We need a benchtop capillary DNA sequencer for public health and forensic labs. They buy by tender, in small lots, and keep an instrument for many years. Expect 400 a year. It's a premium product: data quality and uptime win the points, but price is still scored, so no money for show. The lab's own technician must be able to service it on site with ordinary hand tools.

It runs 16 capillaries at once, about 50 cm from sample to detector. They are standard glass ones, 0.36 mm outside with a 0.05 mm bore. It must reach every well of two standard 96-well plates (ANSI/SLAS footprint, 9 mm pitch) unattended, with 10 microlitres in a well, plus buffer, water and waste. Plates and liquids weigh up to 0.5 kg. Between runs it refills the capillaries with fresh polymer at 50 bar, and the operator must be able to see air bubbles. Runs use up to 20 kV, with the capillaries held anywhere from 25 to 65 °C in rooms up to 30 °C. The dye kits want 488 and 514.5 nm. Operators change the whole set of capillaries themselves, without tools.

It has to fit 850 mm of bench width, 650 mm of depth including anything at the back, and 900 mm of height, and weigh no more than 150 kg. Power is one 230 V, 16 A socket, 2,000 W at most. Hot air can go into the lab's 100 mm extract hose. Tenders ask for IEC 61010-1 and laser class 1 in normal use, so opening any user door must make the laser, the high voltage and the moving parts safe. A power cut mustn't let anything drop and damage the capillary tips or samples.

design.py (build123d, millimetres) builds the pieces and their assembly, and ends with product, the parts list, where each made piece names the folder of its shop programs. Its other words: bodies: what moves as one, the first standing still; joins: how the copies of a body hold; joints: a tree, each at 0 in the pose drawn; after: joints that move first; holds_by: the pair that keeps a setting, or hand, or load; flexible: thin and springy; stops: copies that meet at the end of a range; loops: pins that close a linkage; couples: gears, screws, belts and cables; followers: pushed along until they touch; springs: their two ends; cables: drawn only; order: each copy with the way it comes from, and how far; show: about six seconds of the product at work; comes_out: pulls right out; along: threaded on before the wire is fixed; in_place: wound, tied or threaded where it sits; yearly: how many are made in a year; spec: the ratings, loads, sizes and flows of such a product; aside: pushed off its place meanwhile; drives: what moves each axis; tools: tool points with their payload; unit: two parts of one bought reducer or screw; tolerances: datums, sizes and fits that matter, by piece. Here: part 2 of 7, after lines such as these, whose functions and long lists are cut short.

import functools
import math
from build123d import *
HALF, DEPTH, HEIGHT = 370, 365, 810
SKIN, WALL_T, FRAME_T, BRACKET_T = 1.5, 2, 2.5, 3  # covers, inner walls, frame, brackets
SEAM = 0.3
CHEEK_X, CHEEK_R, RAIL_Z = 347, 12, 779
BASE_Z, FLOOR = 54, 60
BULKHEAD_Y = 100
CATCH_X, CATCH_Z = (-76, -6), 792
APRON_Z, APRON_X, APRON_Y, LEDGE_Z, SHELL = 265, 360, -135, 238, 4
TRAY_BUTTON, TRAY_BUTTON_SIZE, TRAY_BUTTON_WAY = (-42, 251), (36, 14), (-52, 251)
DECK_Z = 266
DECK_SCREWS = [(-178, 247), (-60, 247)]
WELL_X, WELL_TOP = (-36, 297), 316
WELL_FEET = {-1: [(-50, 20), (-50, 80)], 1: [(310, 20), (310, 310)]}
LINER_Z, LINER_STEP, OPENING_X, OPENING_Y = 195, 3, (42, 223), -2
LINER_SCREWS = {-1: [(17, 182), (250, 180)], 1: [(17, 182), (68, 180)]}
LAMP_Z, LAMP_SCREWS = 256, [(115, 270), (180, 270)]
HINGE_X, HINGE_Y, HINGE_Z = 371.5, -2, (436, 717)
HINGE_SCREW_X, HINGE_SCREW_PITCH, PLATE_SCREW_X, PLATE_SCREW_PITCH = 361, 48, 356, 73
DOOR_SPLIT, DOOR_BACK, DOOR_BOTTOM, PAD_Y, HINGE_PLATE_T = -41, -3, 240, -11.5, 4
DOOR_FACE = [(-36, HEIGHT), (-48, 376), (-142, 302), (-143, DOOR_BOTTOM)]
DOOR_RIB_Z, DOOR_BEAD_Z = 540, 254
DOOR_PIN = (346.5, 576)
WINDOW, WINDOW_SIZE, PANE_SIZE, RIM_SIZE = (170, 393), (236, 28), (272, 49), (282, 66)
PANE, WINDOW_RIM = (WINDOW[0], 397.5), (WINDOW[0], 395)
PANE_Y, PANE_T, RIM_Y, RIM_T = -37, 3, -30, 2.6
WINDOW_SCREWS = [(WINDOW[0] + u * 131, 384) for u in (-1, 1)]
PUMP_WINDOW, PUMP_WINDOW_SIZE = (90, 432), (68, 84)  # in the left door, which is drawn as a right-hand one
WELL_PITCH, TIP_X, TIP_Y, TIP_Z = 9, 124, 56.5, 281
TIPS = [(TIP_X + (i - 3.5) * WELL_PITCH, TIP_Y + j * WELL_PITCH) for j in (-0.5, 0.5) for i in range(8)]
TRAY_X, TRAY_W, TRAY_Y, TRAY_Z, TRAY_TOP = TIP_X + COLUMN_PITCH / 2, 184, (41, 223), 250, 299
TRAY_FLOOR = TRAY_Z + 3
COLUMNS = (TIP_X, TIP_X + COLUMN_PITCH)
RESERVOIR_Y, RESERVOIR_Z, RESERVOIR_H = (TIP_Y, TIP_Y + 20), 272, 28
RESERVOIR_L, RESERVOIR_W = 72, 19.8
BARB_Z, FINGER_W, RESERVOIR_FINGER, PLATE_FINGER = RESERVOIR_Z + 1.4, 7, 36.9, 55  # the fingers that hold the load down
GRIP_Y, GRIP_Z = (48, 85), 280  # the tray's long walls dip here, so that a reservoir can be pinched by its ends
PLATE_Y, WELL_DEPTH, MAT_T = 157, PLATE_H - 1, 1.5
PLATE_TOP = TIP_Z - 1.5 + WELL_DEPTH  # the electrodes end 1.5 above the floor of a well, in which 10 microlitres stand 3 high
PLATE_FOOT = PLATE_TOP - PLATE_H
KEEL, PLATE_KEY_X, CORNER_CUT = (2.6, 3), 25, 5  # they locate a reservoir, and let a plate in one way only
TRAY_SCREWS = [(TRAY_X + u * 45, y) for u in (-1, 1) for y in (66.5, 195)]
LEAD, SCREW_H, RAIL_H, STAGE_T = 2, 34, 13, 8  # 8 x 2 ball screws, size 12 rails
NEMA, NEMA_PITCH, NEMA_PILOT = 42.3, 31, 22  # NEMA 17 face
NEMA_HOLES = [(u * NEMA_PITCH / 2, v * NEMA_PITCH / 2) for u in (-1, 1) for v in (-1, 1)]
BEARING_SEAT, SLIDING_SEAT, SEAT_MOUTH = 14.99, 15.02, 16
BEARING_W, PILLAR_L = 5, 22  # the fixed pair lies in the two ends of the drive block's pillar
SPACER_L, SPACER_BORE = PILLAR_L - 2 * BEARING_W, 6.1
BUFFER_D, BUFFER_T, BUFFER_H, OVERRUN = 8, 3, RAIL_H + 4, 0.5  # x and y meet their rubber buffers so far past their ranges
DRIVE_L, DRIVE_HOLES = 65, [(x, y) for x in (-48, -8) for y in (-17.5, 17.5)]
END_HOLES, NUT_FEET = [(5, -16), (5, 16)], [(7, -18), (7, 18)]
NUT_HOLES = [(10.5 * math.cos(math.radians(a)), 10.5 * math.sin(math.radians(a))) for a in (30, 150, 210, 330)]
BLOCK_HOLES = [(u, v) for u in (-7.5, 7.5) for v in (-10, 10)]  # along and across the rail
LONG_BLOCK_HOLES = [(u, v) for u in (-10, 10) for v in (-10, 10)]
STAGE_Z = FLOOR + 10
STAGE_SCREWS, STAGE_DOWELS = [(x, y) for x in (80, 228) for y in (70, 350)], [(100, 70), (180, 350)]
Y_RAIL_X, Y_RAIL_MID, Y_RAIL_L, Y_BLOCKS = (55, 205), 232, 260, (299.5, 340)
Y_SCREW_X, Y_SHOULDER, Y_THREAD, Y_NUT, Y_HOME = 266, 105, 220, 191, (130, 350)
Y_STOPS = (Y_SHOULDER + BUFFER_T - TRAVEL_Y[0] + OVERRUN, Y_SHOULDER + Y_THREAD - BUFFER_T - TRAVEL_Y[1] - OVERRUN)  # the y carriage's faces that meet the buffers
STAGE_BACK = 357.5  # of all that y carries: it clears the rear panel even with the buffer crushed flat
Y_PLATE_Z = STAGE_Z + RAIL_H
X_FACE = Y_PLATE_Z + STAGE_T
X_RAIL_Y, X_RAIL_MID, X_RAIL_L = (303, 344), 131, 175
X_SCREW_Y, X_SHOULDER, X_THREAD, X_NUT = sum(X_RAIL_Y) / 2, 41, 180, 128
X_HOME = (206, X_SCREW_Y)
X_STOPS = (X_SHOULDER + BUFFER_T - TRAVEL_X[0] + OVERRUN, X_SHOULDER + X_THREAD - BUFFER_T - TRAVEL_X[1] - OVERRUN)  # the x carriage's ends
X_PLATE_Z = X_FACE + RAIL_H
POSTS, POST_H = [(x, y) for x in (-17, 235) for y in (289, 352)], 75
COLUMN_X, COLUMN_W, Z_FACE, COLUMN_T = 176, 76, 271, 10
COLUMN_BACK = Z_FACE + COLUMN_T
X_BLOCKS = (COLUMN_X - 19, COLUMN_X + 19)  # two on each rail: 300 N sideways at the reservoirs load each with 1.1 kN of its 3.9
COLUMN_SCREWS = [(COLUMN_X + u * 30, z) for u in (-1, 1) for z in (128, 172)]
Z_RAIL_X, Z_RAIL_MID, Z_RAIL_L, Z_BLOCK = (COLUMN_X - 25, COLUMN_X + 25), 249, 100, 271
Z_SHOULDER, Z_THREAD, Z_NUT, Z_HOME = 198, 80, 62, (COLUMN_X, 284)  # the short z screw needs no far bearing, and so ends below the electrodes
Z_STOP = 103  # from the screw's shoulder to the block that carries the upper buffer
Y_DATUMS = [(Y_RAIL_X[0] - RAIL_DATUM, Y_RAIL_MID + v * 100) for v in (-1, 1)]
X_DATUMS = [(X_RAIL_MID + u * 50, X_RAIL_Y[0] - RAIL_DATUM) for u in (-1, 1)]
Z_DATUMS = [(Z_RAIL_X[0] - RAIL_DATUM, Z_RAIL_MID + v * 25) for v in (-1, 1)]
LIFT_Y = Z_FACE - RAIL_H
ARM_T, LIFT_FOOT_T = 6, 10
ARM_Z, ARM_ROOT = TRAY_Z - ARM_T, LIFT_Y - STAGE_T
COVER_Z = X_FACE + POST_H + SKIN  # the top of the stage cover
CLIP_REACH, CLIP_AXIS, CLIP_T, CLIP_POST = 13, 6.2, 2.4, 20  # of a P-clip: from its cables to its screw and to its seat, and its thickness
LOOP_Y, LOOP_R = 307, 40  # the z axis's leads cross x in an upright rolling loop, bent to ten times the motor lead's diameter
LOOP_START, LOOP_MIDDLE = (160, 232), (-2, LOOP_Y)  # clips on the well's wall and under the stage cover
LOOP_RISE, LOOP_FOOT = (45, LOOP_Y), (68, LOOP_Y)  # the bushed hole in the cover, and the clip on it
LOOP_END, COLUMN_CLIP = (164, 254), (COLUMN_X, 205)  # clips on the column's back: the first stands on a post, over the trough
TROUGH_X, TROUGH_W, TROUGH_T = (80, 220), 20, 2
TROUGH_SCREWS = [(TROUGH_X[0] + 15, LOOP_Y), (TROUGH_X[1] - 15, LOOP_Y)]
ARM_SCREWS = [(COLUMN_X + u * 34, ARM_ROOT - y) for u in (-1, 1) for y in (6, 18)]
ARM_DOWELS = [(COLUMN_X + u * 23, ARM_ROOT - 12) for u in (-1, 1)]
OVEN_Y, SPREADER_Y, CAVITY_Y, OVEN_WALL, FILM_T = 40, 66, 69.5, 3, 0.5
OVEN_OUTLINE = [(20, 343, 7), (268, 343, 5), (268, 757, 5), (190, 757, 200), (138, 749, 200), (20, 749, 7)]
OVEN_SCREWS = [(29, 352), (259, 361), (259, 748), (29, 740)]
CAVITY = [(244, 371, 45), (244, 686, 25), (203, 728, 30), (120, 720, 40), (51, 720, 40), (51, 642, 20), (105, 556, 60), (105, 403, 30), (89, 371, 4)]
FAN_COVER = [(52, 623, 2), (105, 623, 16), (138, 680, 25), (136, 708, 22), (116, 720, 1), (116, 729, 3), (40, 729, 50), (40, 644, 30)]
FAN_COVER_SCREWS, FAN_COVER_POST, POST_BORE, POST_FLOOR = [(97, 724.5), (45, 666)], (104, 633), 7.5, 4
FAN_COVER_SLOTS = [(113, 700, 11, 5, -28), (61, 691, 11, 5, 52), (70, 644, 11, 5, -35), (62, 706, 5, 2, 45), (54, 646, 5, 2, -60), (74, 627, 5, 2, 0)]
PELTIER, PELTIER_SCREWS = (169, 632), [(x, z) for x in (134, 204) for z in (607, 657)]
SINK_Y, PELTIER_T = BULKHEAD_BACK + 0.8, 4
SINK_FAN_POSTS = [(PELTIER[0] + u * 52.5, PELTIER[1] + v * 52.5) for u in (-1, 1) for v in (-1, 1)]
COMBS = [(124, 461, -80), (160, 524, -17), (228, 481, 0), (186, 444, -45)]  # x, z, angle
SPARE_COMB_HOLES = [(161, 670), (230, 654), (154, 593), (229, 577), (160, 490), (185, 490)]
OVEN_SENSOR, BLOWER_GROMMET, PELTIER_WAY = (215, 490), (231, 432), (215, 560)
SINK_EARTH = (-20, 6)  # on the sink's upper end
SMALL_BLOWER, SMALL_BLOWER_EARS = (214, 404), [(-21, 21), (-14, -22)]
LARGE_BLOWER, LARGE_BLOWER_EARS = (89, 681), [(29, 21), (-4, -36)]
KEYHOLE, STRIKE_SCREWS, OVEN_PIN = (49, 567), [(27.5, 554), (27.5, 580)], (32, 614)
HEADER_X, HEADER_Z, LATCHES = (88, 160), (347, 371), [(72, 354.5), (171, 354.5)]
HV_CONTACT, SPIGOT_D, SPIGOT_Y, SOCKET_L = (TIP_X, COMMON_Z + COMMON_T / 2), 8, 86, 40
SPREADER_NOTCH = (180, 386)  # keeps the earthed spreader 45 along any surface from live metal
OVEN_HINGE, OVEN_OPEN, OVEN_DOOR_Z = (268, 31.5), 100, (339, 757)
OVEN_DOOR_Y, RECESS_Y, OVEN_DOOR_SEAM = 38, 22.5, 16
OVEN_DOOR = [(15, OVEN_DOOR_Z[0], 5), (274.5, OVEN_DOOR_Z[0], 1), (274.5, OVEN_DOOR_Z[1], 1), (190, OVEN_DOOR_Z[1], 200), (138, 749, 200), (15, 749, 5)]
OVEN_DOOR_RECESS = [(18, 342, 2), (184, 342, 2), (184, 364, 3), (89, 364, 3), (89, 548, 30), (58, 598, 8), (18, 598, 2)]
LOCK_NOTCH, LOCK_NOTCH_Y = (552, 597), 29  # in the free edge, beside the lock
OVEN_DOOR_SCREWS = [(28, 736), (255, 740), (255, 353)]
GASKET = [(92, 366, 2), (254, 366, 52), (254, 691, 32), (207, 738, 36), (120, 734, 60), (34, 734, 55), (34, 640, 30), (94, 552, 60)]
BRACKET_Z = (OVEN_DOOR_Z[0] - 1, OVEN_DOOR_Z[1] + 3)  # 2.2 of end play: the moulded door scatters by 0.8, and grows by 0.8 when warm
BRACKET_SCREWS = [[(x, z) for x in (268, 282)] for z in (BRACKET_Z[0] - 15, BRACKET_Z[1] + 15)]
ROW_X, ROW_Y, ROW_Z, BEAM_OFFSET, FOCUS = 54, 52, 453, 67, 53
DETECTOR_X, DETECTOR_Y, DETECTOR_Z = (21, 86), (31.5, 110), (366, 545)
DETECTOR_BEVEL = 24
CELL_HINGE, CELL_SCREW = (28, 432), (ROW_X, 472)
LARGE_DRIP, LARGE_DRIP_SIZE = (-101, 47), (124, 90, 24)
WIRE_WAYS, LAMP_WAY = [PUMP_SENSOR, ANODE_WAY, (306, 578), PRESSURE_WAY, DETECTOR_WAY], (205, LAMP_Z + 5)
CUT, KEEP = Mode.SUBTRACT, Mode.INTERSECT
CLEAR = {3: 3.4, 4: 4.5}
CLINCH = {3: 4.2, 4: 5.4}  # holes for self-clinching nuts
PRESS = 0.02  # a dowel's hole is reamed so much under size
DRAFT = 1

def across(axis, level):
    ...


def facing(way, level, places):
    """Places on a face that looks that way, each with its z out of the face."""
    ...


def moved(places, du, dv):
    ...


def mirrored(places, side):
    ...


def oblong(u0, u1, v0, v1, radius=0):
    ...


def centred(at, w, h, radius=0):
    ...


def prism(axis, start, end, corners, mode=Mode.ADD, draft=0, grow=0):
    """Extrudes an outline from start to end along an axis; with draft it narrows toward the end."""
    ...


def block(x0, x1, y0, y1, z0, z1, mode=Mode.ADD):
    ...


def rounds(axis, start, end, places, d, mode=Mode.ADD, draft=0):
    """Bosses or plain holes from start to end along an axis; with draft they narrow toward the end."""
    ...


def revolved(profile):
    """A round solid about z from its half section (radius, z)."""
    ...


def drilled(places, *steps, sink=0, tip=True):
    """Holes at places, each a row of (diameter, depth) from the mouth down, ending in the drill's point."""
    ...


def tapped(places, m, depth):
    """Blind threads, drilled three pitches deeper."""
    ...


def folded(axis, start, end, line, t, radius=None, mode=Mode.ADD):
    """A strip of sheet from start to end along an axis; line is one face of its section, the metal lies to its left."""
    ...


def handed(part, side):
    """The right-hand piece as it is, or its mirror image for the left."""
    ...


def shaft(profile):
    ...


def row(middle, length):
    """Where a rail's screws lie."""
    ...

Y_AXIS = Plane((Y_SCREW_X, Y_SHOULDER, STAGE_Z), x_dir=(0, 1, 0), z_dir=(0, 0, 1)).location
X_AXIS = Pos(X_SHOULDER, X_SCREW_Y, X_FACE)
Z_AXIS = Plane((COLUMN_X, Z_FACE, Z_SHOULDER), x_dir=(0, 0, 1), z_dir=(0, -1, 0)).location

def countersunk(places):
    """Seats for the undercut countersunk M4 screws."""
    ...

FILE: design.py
def make_pump_deck():
    t = SKIN
    with BuildPart() as deck:
        folded("x", -190, WELL_X[0] - WALL_T - 2, [(BULKHEAD_Y, DECK_Z - 25), (BULKHEAD_Y, DECK_Z + t), (20, DECK_Z + t)], t)
        prism("z", DECK_Z, DECK_Z + t, [(-312, 0), (WELL_X[0], 0), (WELL_X[0], BULKHEAD_Y - 5), (-190, BULKHEAD_Y - 5), (-190, 14, 6), (-312, 14)])
        prism("z", DECK_Z, DECK_Z + t, centred(LARGE_DRIP, LARGE_DRIP_SIZE[0] - 13, LARGE_DRIP_SIZE[1] - 13, 3), CUT)
        rounds("y", BULKHEAD_Y - t, BULKHEAD_Y, DECK_SCREWS, CLEAR[3], CUT)
    return deck.part


def make_left_well_wall():
    t, x = WALL_T, WELL_X[0]
    with BuildPart() as wall:
        folded("y", 0, 96, [(x - 24, FLOOR), (x, FLOOR), (x, DECK_Z)], t)
        prism("x", x - t, x, [(90, 170), (330, 170, 3), (330, WELL_TOP - 1, 3), (BULKHEAD_Y, WELL_TOP - 1), (BULKHEAD_Y, DECK_Z), (90, DECK_Z)])
        rounds("z", FLOOR, FLOOR + t, WELL_FEET[-1], CLEAR[4], CUT)
        rounds("x", x - t, x, LINER_SCREWS[-1], CLEAR[3], CUT)
        rounds("x", x - t, x, moved([LOOP_START], 0, CLIP_REACH), CLINCH[4], CUT)
    return wall.part


def make_right_well_wall():
    t, x = WALL_T, WELL_X[1]
    with BuildPart() as wall:
        folded("y", 0, 330, [(x, WELL_TOP - 1), (x, FLOOR), (x + 22, FLOOR)], t)
        block(x - 1, x + t + 1, -1, 40, DECK_Z, WELL_TOP, CUT)
        rounds("z", FLOOR, FLOOR + t, WELL_FEET[1], CLEAR[4], CUT)
        rounds("x", x, x + t, LINER_SCREWS[1], CLEAR[3], CUT)
        rounds("x", x, x + t, LAMP_SCREWS, CLINCH[3], CUT)
        rounds("x", x, x + t, [LAMP_WAY], 7, CUT)
    return wall.part


def make_well_liner():
    t, (left, right), top, low = SKIN, WELL_X, LINER_Z, LINER_Z - LINER_STEP
    with BuildPart() as liner:
        folded("x", left + 3, right - 3, [(300, low), (50, low), (33, top), (APRON_Y + 6, top)], t)
        block(*OPENING_X, OPENING_Y, 310, low - 5, top + 1, CUT)
        block(OPENING_X[0], right, 87, 310, low - 5, top + 1, CUT)
        for y0, y1, z in ((4, 29, top), (230, 270, low)):  # tabs on the well's walls
            folded("y", y0, y1, [(left + 10, z), (left, z), (left, z - 18)], t)
        for y0, y1, z in ((4, 29, top), (55, 85, low)):
            folded("y", y0, y1, [(right, z - 18), (right, z), (OPENING_X[1] - 3, z), (OPENING_X[1] - 3, z - 18)], t)
        rounds("x", left, left + t, LINER_SCREWS[-1], CLINCH[3], CUT)
        rounds("x", right - t, right, LINER_SCREWS[1], CLINCH[3], CUT)
    return liner.part


def make_lamp_channel():
    x = WELL_X[1]
    with BuildPart() as channel:
        folded("y", 48, 195, [(x - 20, LAMP_Z + 10), (x - 20, LAMP_Z), (x, LAMP_Z), (x, LAMP_Z + 20)], SKIN)
        rounds("x", x - SKIN, x, LAMP_SCREWS, CLEAR[3], CUT)
    return channel.part


# ================================================================ outer doors
def door_span(side):
    return HALF, side * DOOR_SPLIT + 1


def door_body(side, wall):
    """The door's outer shape, drawn as a right-hand one; with a wall, the room inside it."""
    outer, inner = door_span(side)
    top, knee, nose, hem = DOOR_FACE
    with BuildPart() as body:
        prism("y", DOOR_BACK + bool(wall), -160, [(inner, 150), (outer, 150), (outer, HEIGHT, CHEEK_R + SKIN), (inner, HEIGHT, 5)], draft=DRAFT, grow=-wall)
        prism("x", -HALF, HALF + 5, [(20, HEIGHT + 20), (top[0], HEIGHT + 20), (*knee, 15), (*nose, 20), (hem[0], hem[1] - 20), (20, hem[1] - 20)], KEEP, grow=-wall)
    return body.part


def window_rim(at, w, h, radius, top):
    """A rib that runs round the window, and stands up from the door's skin to that level."""
    plan = centred(at, w, h, radius)
    with BuildPart(mode=Mode.PRIVATE) as rib:
        prism("y", top - 40, top, plan, draft=0.6, grow=0.4)
        prism("y", top, top - 40, plan, CUT, draft=0.6, grow=-RIM_T)
    return rib.part


def outer_door(side):
    outer, inner = door_span(side)
    magnet = (side * CATCH_X[side > 0], CATCH_Z)
    with BuildPart() as bead:  # along the skirt
        prism("y", -145, -12, oblong(inner + 10, outer, DOOR_BEAD_Z - 2, DOOR_BEAD_Z + 2), draft=0.5)
        add(door_body(side, SHELL + 1.5), mode=CUT)
    with BuildPart() as inside:  # pads, bosses and ribs
        prism("y", -50, -26, oblong(outer - 10.4, outer - 8, HINGE_Z[0], HEIGHT), draft=0.6)  # a rib runs up beside the hinge edge
        prism("x", outer - 12, outer, [(-37.5, HINGE_Z[0]), (-20, HINGE_Z[0]), (-20, HEIGHT), (-27, HEIGHT)], CUT)
        add(bead.part)
        for z in HINGE_Z:
            prism("y", -50, PAD_Y, oblong(339, outer, z - 50.5, z + 50.5, 5), draft=0.6)
            prism("y", PAD_Y + 1, -50, oblong(342.5, outer + 5, z - 47, z + 47, 2), CUT, draft=0.6)
            plate_screws = [(PLATE_SCREW_X, z + v * PLATE_SCREW_PITCH / 2) for v in (-1, 1)]
            rounds("y", -50, PAD_Y, plate_screws, 10.5, draft=0.6)
            rounds("y", PAD_Y, PAD_Y - 7, plate_screws, 5, CUT)
            rounds("y", PAD_Y - 7, -50, plate_screws, 4.8, CUT, draft=0.6)
        rounds("y", -50, -14, [DOOR_PIN], 10, draft=0.6)
        prism("y", -50, -16, oblong(DOOR_PIN[0] + 3, outer, DOOR_PIN[1] - 1.5, DOOR_PIN[1] + 1.5), draft=0.6)
        rounds("y", -50, DOOR_BACK, [magnet], 17, draft=0.6)
        prism("y", -50, -32, oblong(inner, outer, DOOR_RIB_Z - 1.6, DOOR_RIB_Z + 1.6), draft=DRAFT)
        rounds("y", -14, -24, [DOOR_PIN], 4.1, CUT)
        rounds("y", -24, -50, [DOOR_PIN], 3.8, CUT, draft=0.6)
        rounds("y", DOOR_BACK, DOOR_BACK - 2, [magnet], 12.1, CUT)
        rounds("y", DOOR_BACK - 2, -50, [magnet], 11, CUT, draft=0.6)
        if side > 0:  # the window's rim, seat and bosses
            add(window_rim(WINDOW_RIM, *RIM_SIZE, 10, RIM_Y))
            add(window_rim(WINDOW, WINDOW_SIZE[0] + 2 * RIM_T, WINDOW_SIZE[1] + 2 * RIM_T, 4 + RIM_T, PANE_Y))
            rounds("y", -50, PANE_Y, WINDOW_SCREWS, 7, draft=0.6)
        else:  # the pump window's seat
            add(window_rim(PUMP_WINDOW, PUMP_WINDOW_SIZE[0] + 2 * RIM_T, PUMP_WINDOW_SIZE[1] + 2 * RIM_T, 4 + RIM_T, PANE_Y))
        add(door_body(side, SHELL / 2), mode=KEEP)
    with BuildPart() as door:
        add(door_body(side, 0))
        add(door_body(side, SHELL), mode=CUT)
        add(inside.part)
        prism("x", -HALF, HALF + 5, [(5, DOOR_BOTTOM + 1.5), (-150, DOOR_BOTTOM), (-150, 100), (5, 100)], CUT)
        prism("x", inner - 1, inner + 9, [(5, APRON_Z + 9), (APRON_Y - 4.5, APRON_Z + 5), (APRON_Y - 4.5, 200), (5, 200)], CUT)  # passes over the apron
        prism("y", APRON_Y, -150, centred((side * TRAY_BUTTON[0], DOOR_BOTTOM - 5), TRAY_BUTTON_SIZE[0] + 12, 56, 9), CUT, draft=3)  # leaves the tray button free when shut
        for z in HINGE_Z:
            prism("y", 0, PAD_Y, oblong(outer - 8, outer + 5, z - 31.5, z + 31.5), CUT, draft=3)
        if side > 0:
            prism("y", PANE_Y, -55, centred(WINDOW, *WINDOW_SIZE, 4), CUT, draft=0.6)
            rounds("y", PANE_Y, PANE_Y - 9, WINDOW_SCREWS, 2.4, CUT, draft=0.5)
        else:
            prism("y", PANE_Y, -55, centred(PUMP_WINDOW, *PUMP_WINDOW_SIZE, 4), CUT, draft=0.6)
    return handed(door.part, side)


def make_left_door():
    return outer_door(-1)


def make_right_door():
    return outer_door(1)


def make_door_window():
    with BuildPart() as pane:
        prism("y", PANE_Y, PANE_Y + PANE_T, centred(PANE, *PANE_SIZE, 5))
        rounds("y", PANE_Y, PANE_Y + PANE_T, WINDOW_SCREWS, CLEAR[3], CUT)
    return pane.part


def make_pump_window():
    """Glued on its seat in the left door; its orange acrylic stops both of the laser's lines."""
    (x, z), (w, h) = PUMP_WINDOW, PUMP_WINDOW_SIZE
    with BuildPart() as pane:
        prism("y", PANE_Y, PANE_Y + PANE_T, centred((-x, z), w + 2 * RIM_T, h + 2 * RIM_T, 5))
    return pane.part


def make_window_frame():
    y = PANE_Y + PANE_T
    with BuildPart() as frame:
        prism("y", y, y + WALL_T, centred(PANE, *PANE_SIZE, 5))
        prism("y", y, y + WALL_T, centred(WINDOW, *WINDOW_SIZE, 4), CUT)
        rounds("y", y, y + WALL_T, WINDOW_SCREWS, CLEAR[3], CUT)
    return frame.part


def make_hinge_plate():
    """About the hinge's pin, with x toward the door's middle."""
    face = PAD_Y - HINGE_Y
    with BuildPart() as plate:
        prism("y", face, face + HINGE_PLATE_T, [(6, -49, 2), (31, -49, 4), (31, 49, 4), (6, 49, 2), (6, 15), (18, 15, 1), (18, -15, 1), (6, -15)])
        rounds("y", face, face + HINGE_PLATE_T, [(HINGE_X - HINGE_SCREW_X, v * HINGE_SCREW_PITCH / 2) for v in (-1, 1)], 4, CUT)
        countersunk(facing("+y", face + HINGE_PLATE_T, [(HINGE_X - PLATE_SCREW_X, v * PLATE_SCREW_PITCH / 2) for v in (-1, 1)]))
    return plate.part


# ================================================================ autosampler
def on_axis(axis, places):
    """Where holes that are given along a screw's axis lie on the plate under it."""
    spots = [(axis * Pos(*p, 0)).position for p in places]
    return [(p.X, p.Z if axis is Z_AXIS else p.Y) for p in spots]


def make_stage_base():
    with BuildPart() as base:
        prism("z", FLOOR, STAGE_Z, oblong(40, 290, 35, 362, 4))
        prism("z", FLOOR, STAGE_Z, oblong(80, 180, 100, 320, 10), CUT)
        rounds("z", FLOOR, STAGE_Z, [(x, y) for x in Y_RAIL_X for y in row(Y_RAIL_MID, Y_RAIL_L)] + [Y_HOME], 3, CUT)
        rounds("z", FLOOR, STAGE_Z, on_axis(Y_AXIS, DRIVE_HOLES + moved(END_HOLES, Y_THREAD, 0)), 4, CUT)
        rounds("z", FLOOR, STAGE_Z, STAGE_SCREWS, CLEAR[4], CUT)
        rounds("z", FLOOR, STAGE_Z, STAGE_DOWELS, 5.05, CUT)
        rounds("z", FLOOR, STAGE_Z, Y_DATUMS, 3 - PRESS, CUT)
    return base.part


Y_BLOCK_SCREWS = [(x + v, y + u) for x in Y_RAIL_X for y in Y_BLOCKS for u, v in BLOCK_HOLES]
X_BLOCK_SCREWS = [(x + u, y + v) for y in X_RAIL_Y for x in X_BLOCKS for u, v in BLOCK_HOLES]
Z_BLOCK_SCREWS = [(x + v, Z_BLOCK + u) for x in Z_RAIL_X for u, v in LONG_BLOCK_HOLES]


def make_y_carriage():
    front, stop = Y_STOPS
    with BuildPart() as plate:
        prism("z", Y_PLATE_Z, X_FACE, [(-26, front, 3), (290, front, 3), (290, stop, 3), (243, stop, 7), (243, STAGE_BACK, 3), (-26, STAGE_BACK, 3)])
        drilled(facing("+z", X_FACE, Y_BLOCK_SCREWS), (6, 3.2), (CLEAR[3], STAGE_T))
        rounds("z", Y_PLATE_Z, X_FACE, [(x, y) for y in X_RAIL_Y for x in row(X_RAIL_MID, X_RAIL_L)] + [X_HOME] + on_axis(Y_AXIS, moved(NUT_FEET, Y_NUT, 0)), 3, CUT)
        rounds("z", Y_PLATE_Z, X_FACE, [(168, X_SCREW_Y)], 10, CUT)  # the home sensor's lead
        rounds("z", Y_PLATE_Z, X_FACE, on_axis(X_AXIS, DRIVE_HOLES + moved(END_HOLES, X_THREAD, 0)) + POSTS, 4, CUT)
        rounds("z", Y_PLATE_Z, X_FACE, X_DATUMS, 3 - PRESS, CUT)
    return plate.part


def make_x_carriage():
    """A length of 80 x 80 x 8 angle, with its foot trimmed."""
    y, z, t = COLUMN_BACK, X_PLATE_Z, STAGE_T
    with BuildPart() as angle:
        prism("x", *X_STOPS, [(y, z), (STAGE_BACK, z), (STAGE_BACK, z + t), (y + t, z + t), (y + t, z + 80), (y, z + 80)])
        rounds("z", z, z + t, X_BLOCK_SCREWS, CLEAR[3], CUT)
        rounds("z", z, z + t, on_axis(X_AXIS, moved(NUT_FEET, X_NUT, 0)), 3, CUT)
        rounds("y", y, y + t, COLUMN_SCREWS, 4, CUT)
    return angle.part


def make_z_column():
    back = COLUMN_BACK
    with BuildPart() as column:
        prism("y", Z_FACE, back, oblong(COLUMN_X - COLUMN_W / 2, COLUMN_X + COLUMN_W / 2, 116, Z_SHOULDER + Z_STOP + 12, 3))
        rounds("y", Z_FACE, back, [(x, z) for x in Z_RAIL_X for z in row(Z_RAIL_MID, Z_RAIL_L)] + [Z_HOME], 3, CUT)
        rounds("y", Z_FACE, back, on_axis(Z_AXIS, DRIVE_HOLES + moved(END_HOLES, Z_STOP, 0)) + moved([LOOP_END, COLUMN_CLIP], 0, -CLIP_REACH), 4, CUT)
        rounds("y", Z_FACE, back, COLUMN_SCREWS, CLEAR[4], CUT)
        rounds("y", Z_FACE, back, Z_DATUMS, 3 - PRESS, CUT)
        rounds("y", Z_FACE, back, [(COLUMN_X, 250)], 10, CUT)  # the home sensor's lead
    return column.part


def make_lift_plate():
    """The arm lies on its two feet, which pass on either side of the drive block."""
    sole, gap, toe = ARM_Z - LIFT_FOOT_T, 16, ARM_ROOT - 24
    with BuildPart() as plate:
        block(COLUMN_X - 40, COLUMN_X + 40, ARM_ROOT, LIFT_Y, sole, 294)
        block(COLUMN_X - 40, COLUMN_X + 40, toe, ARM_ROOT, sole, ARM_Z)
        prism("y", toe, LIFT_Y, oblong(COLUMN_X - gap, COLUMN_X + gap, sole - 10, ARM_Z + 0.5, 6.5), CUT)
        drilled(facing("-y", ARM_ROOT, Z_BLOCK_SCREWS), (6, 3.2), (CLEAR[3], STAGE_T))
        rounds("y", ARM_ROOT, LIFT_Y, on_axis(Z_AXIS, moved(NUT_FEET, Z_NUT, 0)), 3, CUT)
        block(COLUMN_X - gap, COLUMN_X + gap, toe, ARM_ROOT, sole, ARM_Z, CUT)
        rounds("z", sole, ARM_Z, ARM_SCREWS, 4, CUT)
        rounds("z", sole, ARM_Z, ARM_DOWELS, 4 - PRESS, CUT)
    return plate.part


def make_tray_arm():
    """Its notch passes the z screw, and the heads of the nut's screws as the arm is lifted off its dowels."""
    left, right, nose, root, notch = COLUMN_X - 40, COLUMN_X + 40, 56, ARM_ROOT - 0.5, 13
    with BuildPart() as arm:
        prism("z", ARM_Z, TRAY_Z, [(TRAY_X - 55, nose, 6), (TRAY_X + 55, nose, 6), (TRAY_X + 55, 208, 6), (right, 222, 8), (right, root, 2), (COLUMN_X + notch, root), (COLUMN_X + notch, 227, 6), (COLUMN_X - notch, 227, 6), (COLUMN_X - notch, root), (left, root, 2), (left, 228, 8), (TRAY_X - 55, 208, 6)])
        prism("z", ARM_Z, TRAY_Z, oblong(TRAY_X - 32, TRAY_X + 32, 80, 180, 10), CUT)
        rounds("z", ARM_Z, TRAY_Z, ARM_SCREWS, CLEAR[4], CUT)
        rounds("z", ARM_Z, TRAY_Z, ARM_DOWELS, 4.05, CUT)
        rounds("z", ARM_Z, TRAY_Z, TRAY_SCREWS, 3, CUT)
    return arm.part


def make_drive_block():
    """Carries the motor and the screw's fixed pair of 696 bearings; x runs along the screw from its shoulder."""
    axis = [(0, SCREW_H)]
    with BuildPart() as body:
        block(-DRIVE_L, 0, -22, 22, 0, STAGE_T)
        block(-DRIVE_L, 6 - DRIVE_L, -22, 22, 0, SCREW_H + 22)
        block(-PILLAR_L, 0, -12, 12, 0, SCREW_H + 12)
        rounds("x", -PILLAR_L, 0, axis, 12, CUT)
        drilled(facing("+x", 0, axis) + facing("-x", -PILLAR_L, axis), (BEARING_SEAT, BEARING_W), sink=SEAT_MOUTH, tip=False)
        rounds("x", -DRIVE_L, 6 - DRIVE_L, axis, NEMA_PILOT + 0.05, CUT)
        rounds("x", -DRIVE_L, 6 - DRIVE_L, moved(NEMA_HOLES, 0, SCREW_H), CLEAR[3], CUT)
        rounds("z", 0, STAGE_T, DRIVE_HOLES, CLEAR[4], CUT)
    return body.part


def make_bearing_spacer():
    """Faced to the length of the drive block's web, so that the lock nut clamps both inner rings solid and leaves the balls free.

    Its ends touch the inner rings only, and its collar keeps it near the axis until the screw goes in.
    """
    end, r = SPACER_L, SPACER_BORE / 2
    return shaft([(r, 0), (4.25, 0), (4.25, 1.5), (5.75, 3), (5.75, end - 3), (4.25, end - 1.5), (4.25, end), (r, end)])


def pedestal(length, foot, pillar, top=SCREW_H + 12):
    return [(-foot, length), (foot, length), (foot, length + STAGE_T), (pillar, length + STAGE_T), (pillar, top), (-pillar, top), (-pillar, length + STAGE_T), (-foot, length + STAGE_T)]


def make_end_block():
    with BuildPart() as body:
        prism("x", 0, 10, pedestal(0, 21, 11.5))
        drilled(facing("-x", 0, [(0, SCREW_H)]), (SLIDING_SEAT, 10), sink=SEAT_MOUTH, tip=False)
        rounds("z", 0, STAGE_T, END_HOLES, CLEAR[4], CUT)
    return body.part


def make_z_stop():
    """No higher than the lift plate, so that 43 of air lie between it and the electrodes at a plate's last row."""
    with BuildPart() as body:
        prism("x", 0, 10, pedestal(0, 21, 11.5, BUFFER_H + BUFFER_D / 2))
        rounds("z", 0, STAGE_T, END_HOLES, CLEAR[4], CUT)
    return body.part


def make_nut_block():
    seat = RAIL_H + STAGE_T
    with BuildPart() as body:
        prism("x", 0, 14, pedestal(seat, 22, 14))
        rounds("x", 0, 14, [(0, SCREW_H)], 14.25, CUT)
        rounds("x", 0, 14, moved(NUT_HOLES, 0, SCREW_H), 3, CUT)
        rounds("z", seat, seat + STAGE_T, NUT_FEET, CLEAR[3], CUT)
    return body.part


COVER_NUTS = moved([LOOP_MIDDLE], 0, CLIP_REACH), moved([LOOP_FOOT], 0, CLIP_REACH) + TROUGH_SCREWS  # clinched in from above, and from below


def make_stage_cover():
    t, under = SKIN, COVER_Z - SKIN
    with BuildPart() as cover:
        folded("x", -25, 247, [(42, under - 5), (98, under - 5), (108, under), (STAGE_BACK, under)], t)
        folded("y", 116, 278, [(250, under - 14), (250, under + t), (-28, under + t), (-28, under - 14)], t)
        prism("z", under - 1, under + 3, oblong(38, 228, 168, COLUMN_BACK + STAGE_T + 4, 4), CUT)
        rounds("z", under, under + t, POSTS, CLEAR[4], CUT)
        rounds("z", under, under + t, COVER_NUTS[0] + COVER_NUTS[1], CLINCH[4], CUT)
        rounds("z", under, under + t, [LOOP_RISE], 14, CUT)
    return cover.part


def make_cable_trough():
    """A length of 20 x 20 x 2 channel, in which the x axis's cable loop rolls."""
    half, t = TROUGH_W / 2, TROUGH_T
    with BuildPart() as trough:
        block(*TROUGH_X, LOOP_Y - half, LOOP_Y + half, COVER_Z, COVER_Z + TROUGH_W)
        block(*TROUGH_X, LOOP_Y - half + t, LOOP_Y + half - t, COVER_Z + t, COVER_Z + TROUGH_W, CUT)
        countersunk(facing("+z", COVER_Z + t, TROUGH_SCREWS))
    return trough.part


# ---------------------------------------------------------------- tray and what it carries
FINGERS = [Pos(x, y, BARB_Z) * Rot(0, 0, turn) * Pos(reach, 0, 0) for x in COLUMNS
           for y, reach, first in (*[(y, RESERVOIR_FINGER, 0) for y in RESERVOIR_Y], (PLATE_Y, PLATE_FINGER, 90)) for turn in (first, first + 180)]


@functools.cache
def barb_window():
    """The room under a finger's barb, which the mould forms through the floor; the barb points to -x from the origin."""
    with BuildPart() as blade:
        prism("z", TRAY_Z - BARB_Z, 2, oblong(-4, 0.4, -FINGER_W / 2 - 0.7, FINGER_W / 2 + 0.7), draft=DRAFT)
        prism("y", -FINGER_W, FINGER_W, [(0.5, -0.5), (-1.2, 1.2), (-6, 1.2), (-6, 3), (0.5, 3)], CUT)
    return blade.part


def finger():
    """Holds with 6.5 N on its 45 degree ramp, and lets go when the load is pulled."""
    with BuildPart() as catch:
        prism("z", TRAY_FLOOR - 1 - BARB_Z, 3.2, oblong(-1.05, 2.45, -FINGER_W / 2 - 0.2, FINGER_W / 2 + 0.2), draft=0.5)
        prism("y", -FINGER_W, FINGER_W, [(-1.3, 0.8), (0.9, 3.6), (-3, 3.6), (-3, 0.8)], CUT)
    return catch.part

def make_tray():
    front, back = TRAY_Y
    divider, low_wall = 89, RESERVOIR_Z + 2
    catch, window = finger(), barb_window()
    with BuildPart() as tray:
        prism("z", TRAY_Z, TRAY_TOP, oblong(TRAY_X - TRAY_W / 2, TRAY_X + TRAY_W / 2, front, back, 5), draft=0.5)
        for x in COLUMNS:
            prism("z", TRAY_TOP + 1, TRAY_FLOOR, oblong(x - 43.5, x + 43.5, front + 3.5, divider - 1.2, 2), CUT, draft=0.5)
            prism("z", TRAY_TOP + 1, TRAY_FLOOR, oblong(x - 43.5, x + 43.5, divider + 1.2, back - 2.4, 2), CUT, draft=0.5)
        prism("x", 0, 300, [(divider + 1, TRAY_TOP + 1), (divider + 1.3, low_wall - 4), (back + 5, low_wall - 4), (back + 5, TRAY_TOP + 1)], CUT)
        prism("x", 0, 300, [(GRIP_Y[0], TRAY_TOP + 1), (GRIP_Y[0] + 1, GRIP_Z, 6), (GRIP_Y[1] - 1, GRIP_Z, 6), (GRIP_Y[1], TRAY_TOP + 1)], CUT)
        for x in COLUMNS:
            prism("y", front - 1, front + 5, [(x - 28.5, TRAY_TOP + 1), (x - 28, low_wall, 3), (x + 28, low_wall, 3), (x + 28.5, TRAY_TOP + 1)], CUT)
            for u in (-1, 1):  # cradles for the reservoirs
                prism("z", TRAY_FLOOR - 1, low_wall, oblong(x + u * 23 - 1.2, x + u * 23 + 1.2, front + 2, divider), draft=0.5)
            block(x - 26, x + 26, RESERVOIR_Y[0] - RESERVOIR_W / 2 - 0.15, RESERVOIR_Y[1] + RESERVOIR_W / 2 + 0.15, RESERVOIR_Z, low_wall, CUT)
            for y in RESERVOIR_Y:  # notches for the keels
                prism("z", RESERVOIR_Z, RESERVOIR_Z - KEEL[1] - 0.3, centred((x, y), 52, KEEL[0] + 0.3), CUT, draft=3)
            prism("z", TRAY_FLOOR - 1, TRAY_FLOOR + 15, oblong(x + PLATE_KEY_X - 1.2, x + PLATE_KEY_X + 1.2, divider, divider + 10), draft=0.5)  # key for the plate base
        with Locations(*FINGERS):
            add(catch)
            add(window, mode=CUT)
        rounds("z", TRAY_Z, TRAY_FLOOR, TRAY_SCREWS, CLEAR[3], CUT)
    return tray.part


RESERVOIR_PLAN, BEAD_Z = centred((0, 0), RESERVOIR_L, RESERVOIR_W, 3), 1.5


def make_reservoir():
    crest = RESERVOIR_FINGER - 0.1
    with BuildPart() as cup:
        prism("z", BEAD_Z, RESERVOIR_H, RESERVOIR_PLAN, draft=0.5)
        prism("z", BEAD_Z, 0, RESERVOIR_PLAN, draft=3)
        prism("z", 0, -KEEL[1], centred((0, 0), 54, KEEL[0]), draft=3)
        for u in (-1, 1):  # beads for the tray's fingers
            prism("y", -FINGER_W / 2, FINGER_W / 2, mirrored([(crest - 1.3, 0), (crest, 1.3), (crest, BEAD_Z), (crest - 1.3, BEAD_Z + 1.3)], u))
        prism("z", RESERVOIR_H, BEAD_Z, RESERVOIR_PLAN, CUT, draft=0.5, grow=-1.55)
    return cup.part


def make_reservoir_septum():
    with BuildPart() as septum:
        prism("z", 0, 2.5, centred((0, 0), 79, 19.6, 2), draft=3)
        prism("z", 0, -5, RESERVOIR_PLAN, draft=DRAFT, grow=-1.35)
        places = moved(TIPS, -TIP_X, -TIP_Y)
        with Locations(*facing("+z", 2.5, places)):
            Cone(2.8, 2, 1, align=(Align.CENTER, Align.CENTER, Align.MIN))
        rounds("z", 3.5, -5, places, 2.2, CUT, draft=2)
    return septum.part


COLLAR_Z, HOOK_L, WEB_Z = (PLATE_FOOT - 2, PLATE_FOOT + 4), 50, BARB_Z + 0.1
BASE_SIZE, BASE_ROOM, BASE_ENDS = (83.5, 124), (80, 120.5), (-66.1, 62.9)  # the base's body, its hollow, and the ribs that meet the tray's walls
NEST, COLLAR = (86, 128.3), (89.4, 132.2)  # inside and outside the rim round the plate's skirt
HOOK_X, EAR_W, EAR_Z = 43.35, 40, 312
RETAINER_Z = PLATE_TOP + MAT_T


def keyed(w, length, radius):
    """A plate's outline, with its cut corner."""
    x, y = w / 2, length / 2
    return [(-x, -y, radius), (x, -y, radius), (x, y - CORNER_CUT), (x - CORNER_CUT, y), (-x, y, radius)]


def make_plate_base():
    """The plate's skirt stands in its rim; its two ears lead the retainer in, and the stack is lifted by them."""
    ledge, top = COLLAR_Z
    with BuildPart() as base:
        prism("z", ledge, top, centred((0, 0), *COLLAR, 3), draft=0.5)
        prism("z", top, PLATE_FOOT, keyed(NEST[0] + 0.07, NEST[1] + 0.07, 1.5), CUT, draft=0.5)
        for u in (-1, 1):  # notches, in which the retainer's hooks lie
            prism("z", top, ledge, centred((u * (HOOK_X + 1), 0), 2.1, HOOK_L + 0.7), CUT, draft=0.5)
            prism("z", top, PLATE_FOOT, centred((u * HOOK_X, 0), 4, HOOK_L + 0.7), CUT, draft=0.5)
            prism("z", top, EAR_Z, centred((0, u * (NEST[1] + COLLAR[1]) / 4), EAR_W, 1.8), draft=0.5)
        prism("z", ledge, TRAY_FLOOR, centred((0, 0), *BASE_SIZE, 4), draft=0.5)
        for u in (-1, 1):  # guide ribs
            for v, end in zip((-1, 1), BASE_ENDS):
                prism("z", ledge, TRAY_FLOOR, centred((u * 41.8, v * 50), 2.4, 3), draft=0.5)
                prism("z", ledge, TRAY_FLOOR, oblong(u * 35 - 1.2, u * 35 + 1.2, *sorted((v * 61, end))), draft=0.5)
        prism("z", PLATE_FOOT, WEB_Z, centred((0, 0), *BASE_ROOM, 2.5), CUT, draft=0.5)
        prism("z", TRAY_FLOOR, WEB_Z - 2, centred((0, 0), *BASE_ROOM, 2.5), CUT, draft=0.5)
        for v in (-1, 1):  # the tray's fingers catch in these
            block(-FINGER_W / 2 - 0.8, FINGER_W / 2 + 0.8, v * (PLATE_FINGER - 0.1), v * (PLATE_FINGER + 4), WEB_Z - 2, WEB_Z, CUT)
        prism("z", TRAY_FLOOR, TRAY_FLOOR + 16, centred((PLATE_KEY_X, -BASE_SIZE[1] / 2), 4.4, 6), CUT, draft=1)  # takes the tray's key
    return base.part


def make_plate_retainer():
    """It fits between the base's ears, and its hooks into the notches, so that its holes lie within 0.4 of the wells."""
    under, ledge = RETAINER_Z, COLLAR_Z[0]
    with BuildPart() as retainer:
        prism("z", under, under + 2, centred((0, 0), 89.8, 128, 4))
        for u in (-1, 1):
            prism("y", -HOOK_L / 2, HOOK_L / 2, mirrored([(43.55, under + 1), (44.9, under + 1), (44.7, ledge - 3), (43.6, ledge - 3), (42.8, ledge - 0.8), (42.8, ledge), (43.4, ledge)], u))
            block(u * 41.4, u * 43.55, -HOOK_L / 2 - 0.5, HOOK_L / 2 + 0.5, under, under + 2, CUT)  # the window that forms the barb
        with Locations((0, 0, under + 1)):
            with GridLocations(WELL_PITCH, WELL_PITCH, 8, 12):
                Cylinder(2.5, 2, mode=CUT)
    return retainer.part


# ================================================================ oven
EXIT = [(80, ROW_Z - 4), (95, ROW_Z - 4, 3), (108, ROW_Z - 19), (108, ROW_Z + 19), (95, ROW_Z + 4, 3), (80, ROW_Z + 4)]
HEADER_SLOT = oblong(HEADER_X[0] - 3, HEADER_X[1] + 0.7, 330, HEADER_Z[1] + 3)


def detector_section(left):
    right, (bottom, top) = DETECTOR_X[1], DETECTOR_Z
    return [(left, bottom), (right - DETECTOR_BEVEL, bottom), (right, bottom + DETECTOR_BEVEL), (right, top), (left, top)]


@functools.cache
def oven_room():
    """The hollow behind the oven's face and cavity."""
    w = OVEN_WALL
    with BuildPart() as room:
        prism("y", BULKHEAD_Y + 1, OVEN_Y + w, OVEN_OUTLINE, draft=0.5, grow=0.5 - w)
        for pocket in (CAVITY, EXIT, HEADER_SLOT):
            prism("y", OVEN_Y, CAVITY_Y + w, pocket, CUT, draft=DRAFT, grow=w)
        for (x, z), (u, v) in zip(OVEN_SCREWS, ((-1, -1), (1, 0), (1, 1), (-1, 1))):  # screw wells, joined to the nearest walls
            well = [(x - 8.3 * u, z - 8.3 * (v or 1), 7), (x + 20 * u, z - 8.3 * (v or 1)), (x + 20 * u, z + 20 * v + 8.3 * (not v)), (x - 8.3 * u, z + 20 * v + 8.3 * (not v), 7)]
            prism("y", OVEN_Y, BULKHEAD_Y + 2, well, CUT, draft=0.6)
        prism("y", OVEN_Y, OVEN_Y + 5, FAN_COVER, CUT, draft=DRAFT, grow=2)
        prism("y", OVEN_Y, BULKHEAD_Y + 2, oblong(10, DETECTOR_X[1], DETECTOR_Z[1] - 9, DETECTOR_Z[1] + 1 + w), CUT, draft=0.5)  # a wall over the detector
        for u in (-1, 1):  # ramps on which the lock's pin draws the door shut
            ramp = [(OVEN_Y + 1.3, 7.5), (OVEN_Y + 1.3, 8.5), (OVEN_Y + w, 13), (OVEN_Y + w + 1, 13), (OVEN_Y + w + 1, 7.5)]
            prism("x", KEYHOLE[0] + u * 3, KEYHOLE[0] + u * 16, [(y, KEYHOLE[1] - u * z) for y, z in ramp])
    return room.part


def make_oven_body():
    w = OVEN_WALL
    with BuildPart() as body:
        prism("y", BULKHEAD_Y, OVEN_Y, OVEN_OUTLINE, draft=0.5, grow=0.5)
        fillet(body.edges().group_by(Axis.Y)[0], 1.5)
        add(oven_room(), mode=CUT)
        rounds("y", OVEN_Y + 1, OVEN_Y + 12, STRIKE_SCREWS + FAN_COVER_SCREWS, 7, draft=DRAFT)
        rounds("y", OVEN_Y + 1, OVEN_Y + 8, [OVEN_PIN], 16, draft=DRAFT)
        rounds("y", OVEN_Y + 1, OVEN_Y + 7.5, [(KEYHOLE[0] + u * 4.1, KEYHOLE[1] + u * 14) for u in (-1, 1)], 4, draft=DRAFT)  # stop the lock after a quarter turn
        rounds("y", CAVITY_Y + 1, CAVITY_Y + 11, [HV_CONTACT], 22, draft=DRAFT)
        for pocket in (CAVITY, EXIT, HEADER_SLOT):
            prism("y", OVEN_Y, CAVITY_Y, pocket, CUT, draft=DRAFT)
        prism("y", OVEN_Y, OVEN_Y + 2, FAN_COVER, CUT, grow=SEAM)
        rounds("y", OVEN_Y, BULKHEAD_Y - w, OVEN_SCREWS, 11, CUT, draft=0.5)
        prism("y", OVEN_Y, BULKHEAD_Y, detector_section(11), CUT, draft=0.5, grow=1)
        prism("y", CAVITY_Y, CAVITY_Y + w, centred(PELTIER, 84, 64, 4), CUT)
        rounds("y", OVEN_Y, OVEN_Y + w, [KEYHOLE], 24, CUT)
        prism("y", OVEN_Y, OVEN_Y + w, centred(KEYHOLE, 33, 17, 1.5), CUT)
        rounds("y", OVEN_Y, OVEN_Y + 8, [OVEN_PIN], 12, CUT)
        rounds("y", OVEN_Y, OVEN_Y + 12, STRIKE_SCREWS + FAN_COVER_SCREWS, 3, CUT)
        rounds("y", OVEN_Y, OVEN_Y + w, LATCHES, 5.2, CUT)
        rounds("y", BULKHEAD_Y - w, BULKHEAD_Y, OVEN_SCREWS, 5.5, CUT)
        rounds("y", CAVITY_Y, CAVITY_Y + w, [BLOWER_GROMMET, OVEN_SENSOR, LARGE_BLOWER], 13, CUT)
        rounds("y", CAVITY_Y, CAVITY_Y + 11, [HV_CONTACT], 16, CUT)
        rounds("y", CAVITY_Y, CAVITY_Y + w, SPREADER_THREADS + COMB_HOLES, 6, CUT)
    return body.part


SPREADER_THREADS = moved(SMALL_BLOWER_EARS, *SMALL_BLOWER) + moved(LARGE_BLOWER_EARS, *LARGE_BLOWER) + [FAN_COVER_POST]
COMB_HOLES, SPREADER_WAYS = [c[:2] for c in COMBS] + SPARE_COMB_HOLES, [OVEN_SENSOR, BLOWER_GROMMET, LARGE_BLOWER]


def make_heat_spreader():
    face = SPREADER_Y + FILM_T
    with BuildPart() as plate:
        prism("y", face, CAVITY_Y, CAVITY, grow=-1)
        prism("y", face, CAVITY_Y, oblong(60, SPREADER_NOTCH[0], 350, SPREADER_NOTCH[1], 8), CUT)
        rounds("y", face, CAVITY_Y, PELTIER_SCREWS, CLEAR[4], CUT)
        rounds("y", face, CAVITY_Y, COMB_HOLES, 3.5, CUT)
        rounds("y", face, CAVITY_Y, SPREADER_THREADS, 3, CUT)
        rounds("y", face, CAVITY_Y, SPREADER_WAYS, 8, CUT)
    return plate.part


def make_spreader_film():
    """Keeps the capillaries' high voltage off the spreader."""
    back = SPREADER_Y + FILM_T
    with BuildPart() as film:
        prism("y", SPREADER_Y, back, CAVITY, grow=-0.8)
        rounds("y", SPREADER_Y, back, COMB_HOLES + SPREADER_THREADS, 5, CUT)
        rounds("y", SPREADER_Y, back, SPREADER_WAYS, 8.5, CUT)
        rounds("y", SPREADER_Y, back, PELTIER_SCREWS, 9.5, CUT)
    return film.part


def make_oven_insulation():
    with BuildPart() as foam:
        prism("y", CAVITY_Y + OVEN_WALL, CAVITY_Y + OVEN_WALL + 25, [(92, 372), (248, 372), (248, 735), (48, 735), (48, 590), (92, 550)])
        prism("y", CAVITY_Y, BULKHEAD_Y, centred(PELTIER, 84, 64, 4), CUT)
        rounds("y", CAVITY_Y, BULKHEAD_Y, [BLOWER_GROMMET, OVEN_SENSOR, PELTIER_WAY, LARGE_BLOWER], 20, CUT)
        rounds("y", CAVITY_Y, BULKHEAD_Y, SINK_FAN_POSTS, 18, CUT)
        prism("y", CAVITY_Y, BULKHEAD_Y, oblong(175, 232, 548, 602, 4), CUT)  # the Peltier module's leads
    return foam.part


def make_peltier_block():
    with BuildPart() as body:
        block(-25, 25, -25, 25, 0, SINK_Y - PELTIER_T - CAVITY_Y)
    return body.part


SINK_SECTION = [(-43.5, 0), (43.5, 0)] + [(x + dx, y) for x in range(42, -43, -12) for dx, y in ((1.5, 12), (1, 40), (-1, 40), (-1.5, 12))]


def make_heat_sink():  # an extrusion
    with BuildPart() as sink:
        prism("z", -60, 60, SINK_SECTION)
        rounds("y", 0, 12, moved(PELTIER_SCREWS, -PELTIER[0], -PELTIER[1]), 4, CUT)
        tapped(facing("+z", 60, [SINK_EARTH]), 4, 9)
    return sink.part


def make_fan_cover():
    with BuildPart() as cover:
        prism("y", OVEN_Y, OVEN_Y + 2, FAN_COVER)
        with BuildSketch(across("y", OVEN_Y)):
            for x, z, length, width, angle in FAN_COVER_SLOTS:
                with Locations((x, z)):
                    Rectangle(length, width, rotation=angle)
        extrude(amount=-2, mode=CUT)
        drilled(facing("-y", OVEN_Y, FAN_COVER_SCREWS), (CLEAR[3], 3), sink=5.6, tip=False)
        rounds("y", OVEN_Y, OVEN_Y + 2, [FAN_COVER_POST], POST_BORE, CUT)
    return cover.part


def make_fan_cover_post():
    """Cemented under the cover; its screw lies at the bottom."""
    length = SPREADER_Y - OVEN_Y - 2
    return shaft([(CLEAR[3] / 2, 0), (5.5, 0), (5.5, length), (POST_BORE / 2, length), (POST_BORE / 2, POST_FLOOR), (CLEAR[3] / 2, POST_FLOOR)])


def make_strike_plate():
    with BuildPart() as plate:
        prism("y", OVEN_Y - 2, OVEN_Y, centred((STRIKE_SCREWS[0][0], KEYHOLE[1]), 12, 36, 2.5))
        drilled(facing("-y", OVEN_Y - 2, STRIKE_SCREWS), (CLEAR[3], 3), sink=5.6, tip=False)
    return plate.part


def make_exit_plate():
    """Evens the heat where the bundle leaves the oven."""
    with BuildPart() as plate:
        prism("y", ROW_Y + 2, CAVITY_Y, [(87.5, ROW_Z - 3), (95.6, ROW_Z - 3, 4.5), (104.5, ROW_Z - 13), (104.5, ROW_Z + 13), (95.6, ROW_Z + 3, 4.5), (87.5, ROW_Z + 3)])
    return plate.part


def make_air_guide():
    with BuildPart() as strip:
        block(-57, 57, -1, 1, 0, 3)
    return strip.part


COMB_PITCH, COMB_H = 3, 20


def make_comb():
    """Stands on z = 0 on its split peg, whose ramped barbs let go at a pull of about 10 N; the capillaries lie in its slots."""
    wall = CAVITY_Y - SPREADER_Y
    end = -wall - 2.4
    with BuildPart() as comb:
        prism("y", -1.5, 1.5, oblong(-14, 14, 0, COMB_H, 1))
        with Locations((0, 0, 10.5)):
            with GridLocations(COMB_PITCH, 1, 8, 1):
                Box(1.5, 3, 15, mode=CUT)
        add(revolved([(0, 0), (1.7, 0), (1.7, 0.05 - wall), (2.1, -wall - 0.5), (2.1, -wall - 0.8), (1.4, end), (0, end)]))
        for v in (-1, 1):  # the barbs' flanks
            block(-3, 3, v * 1.2, v * 3, end, 0, CUT)
        block(-0.65, 0.65, -2, 2, end, 1.5, CUT)
    return comb.part


def oven_bracket(side):
    z = BRACKET_Z[side > 0]
    with BuildPart() as bracket:
        line = [(OVEN_HINGE[1] - 8, z), (BULKHEAD_Y, z), (BULKHEAD_Y, z + side * 23)]
        folded("x", 261, 289, line[::side], BRACKET_T)
        prism("z", z - 5, z + 5, [(276, 10), (276, 45), (291, 75), (291, 10)], CUT)
        countersunk(facing("+z" if side > 0 else "-z", z + side * BRACKET_T, [OVEN_HINGE]))
        rounds("y", BULKHEAD_Y - BRACKET_T, BULKHEAD_Y, BRACKET_SCREWS[side > 0], CLEAR[4], CUT)
    return bracket.part


def make_upper_bracket():
    return oven_bracket(1)


def make_lower_bracket():
    return oven_bracket(-1)


def make_hinge_rod():
    length = BRACKET_Z[1] - BRACKET_Z[0]
    with BuildPart() as rod:
        rounds("z", 0, length, [(0, 0)], 6)
        tapped(facing("+z", length, [(0, 0)]) + facing("-z", 0, [(0, 0)]), 4, 8)
    return rod.part


# ---------------------------------------------------------------- oven door
DOOR_PANEL_Y = OVEN_DOOR_Y - 4


@functools.cache
def oven_door_room():
    w = OVEN_WALL
    with BuildPart() as room:
        prism("y", OVEN_DOOR_SEAM - 1, OVEN_DOOR_Y - w, OVEN_DOOR, draft=DRAFT, grow=-w)
        prism("y", OVEN_DOOR_Y, RECESS_Y - w, OVEN_DOOR_RECESS, CUT, draft=DRAFT, grow=w)
        prism("y", OVEN_DOOR_Y, DOOR_PANEL_Y - w, GASKET, CUT, draft=DRAFT, grow=w - 11)
        rounds("y", OVEN_DOOR_Y, OVEN_DOOR_Y - 9, OVEN_DOOR_SCREWS, 14, CUT, draft=DRAFT)
        rounds("y", OVEN_DOOR_Y, OVEN_DOOR_Y - 10, [OVEN_PIN], 9, CUT, draft=DRAFT)
    return room.part


def make_oven_door():
    w = OVEN_WALL
    with BuildPart() as door:
        prism("y", OVEN_DOOR_SEAM, OVEN_DOOR_Y, OVEN_DOOR, draft=DRAFT)
        prism("z", *OVEN_DOOR_Z, [(OVEN_DOOR[0][0], 0), (280, 0), (280, OVEN_DOOR_Y), (OVEN_DOOR[0][0], OVEN_DOOR_Y, 4)], KEEP)  # the free edge is rounded
        add(oven_door_room(), mode=CUT)
        prism("y", OVEN_DOOR_Y, RECESS_Y, OVEN_DOOR_RECESS, CUT, draft=DRAFT)
        prism("y", OVEN_DOOR_Y, LOCK_NOTCH_Y, oblong(10, 22, *LOCK_NOTCH), CUT, draft=DRAFT)
        prism("y", OVEN_DOOR_Y, DOOR_PANEL_Y, GASKET, CUT, draft=DRAFT, grow=-11)
        rounds("y", OVEN_DOOR_Y, OVEN_DOOR_Y - 6, OVEN_DOOR_SCREWS, 8.5, CUT, draft=DRAFT)
        rounds("y", OVEN_DOOR_Y - 6, OVEN_DOOR_Y - 9, OVEN_DOOR_SCREWS, CLEAR[3], CUT)
        rounds("y", OVEN_DOOR_Y, OVEN_DOOR_Y - 10, [OVEN_PIN], 4, CUT)
        rounds("y", RECESS_Y, RECESS_Y - w, [KEYHOLE], 16, CUT)
        rounds("y", RECESS_Y, RECESS_Y - w, [CELL_SCREW], 22, CUT)
        rounds("y", RECESS_Y, RECESS_Y - w, [(CELL_SCREW[0] + 22, CELL_SCREW[1] - 8)], 6, CUT)
        rounds("z", *OVEN_DOOR_Z, [OVEN_HINGE], 6.2, CUT)
        prism("z", *OVEN_DOOR_Z, [(271.5, OVEN_DOOR_Y + 1), (275.5, OVEN_DOOR_Y + 1), (275.5, OVEN_DOOR_Y - 3)], CUT)  # clears the oven as it swings
    return door.part


OVEN_COVER_Y, OVEN_COVER_T = OVEN_DOOR_SEAM - 7, 2.5
OVEN_COVER = [(8, 503, 5), (274.5, 503, 5), (274.5, OVEN_DOOR_Z[1], 5), (190, OVEN_DOOR_Z[1], 200), (138, 749, 200), (8, 749, 8)]  # its raised upper part


def make_oven_door_cover():
    w = OVEN_WALL
    with BuildPart() as cover:
        prism("y", OVEN_DOOR_SEAM, OVEN_COVER_Y, OVEN_COVER, draft=3)
        fillet(cover.edges().group_by(Axis.Y)[0], 2.5)
        prism("y", OVEN_DOOR_SEAM, OVEN_DOOR_SEAM - OVEN_COVER_T, [*OVEN_DOOR[:2], (OVEN_DOOR[1][0], 512), (OVEN_DOOR[0][0], 512)], draft=3)
        prism("y", OVEN_DOOR_SEAM, OVEN_COVER_Y + w, OVEN_COVER, CUT, draft=3, grow=-w)
        for screws, floor in ((OVEN_DOOR_SCREWS[:2], OVEN_COVER_Y + w), (OVEN_DOOR_SCREWS[2:], OVEN_DOOR_SEAM)):
            rounds("y", floor - 1, OVEN_DOOR_Y - 9, screws, 7, draft=0.6)
            rounds("y", OVEN_DOOR_Y - 9, floor, screws, 2.4, CUT, draft=0.5)
        rounds("y", OVEN_COVER_Y, OVEN_COVER_Y + w, [KEYHOLE], 10.6, CUT)
    return cover.part


def make_door_insulation():
    with BuildPart() as foam:
        prism("y", OVEN_DOOR_SEAM, DOOR_PANEL_Y - OVEN_WALL, [(100, 372), (248, 372), (248, 730), (44, 730), (44, 630), (100, 570)])
    return foam.part
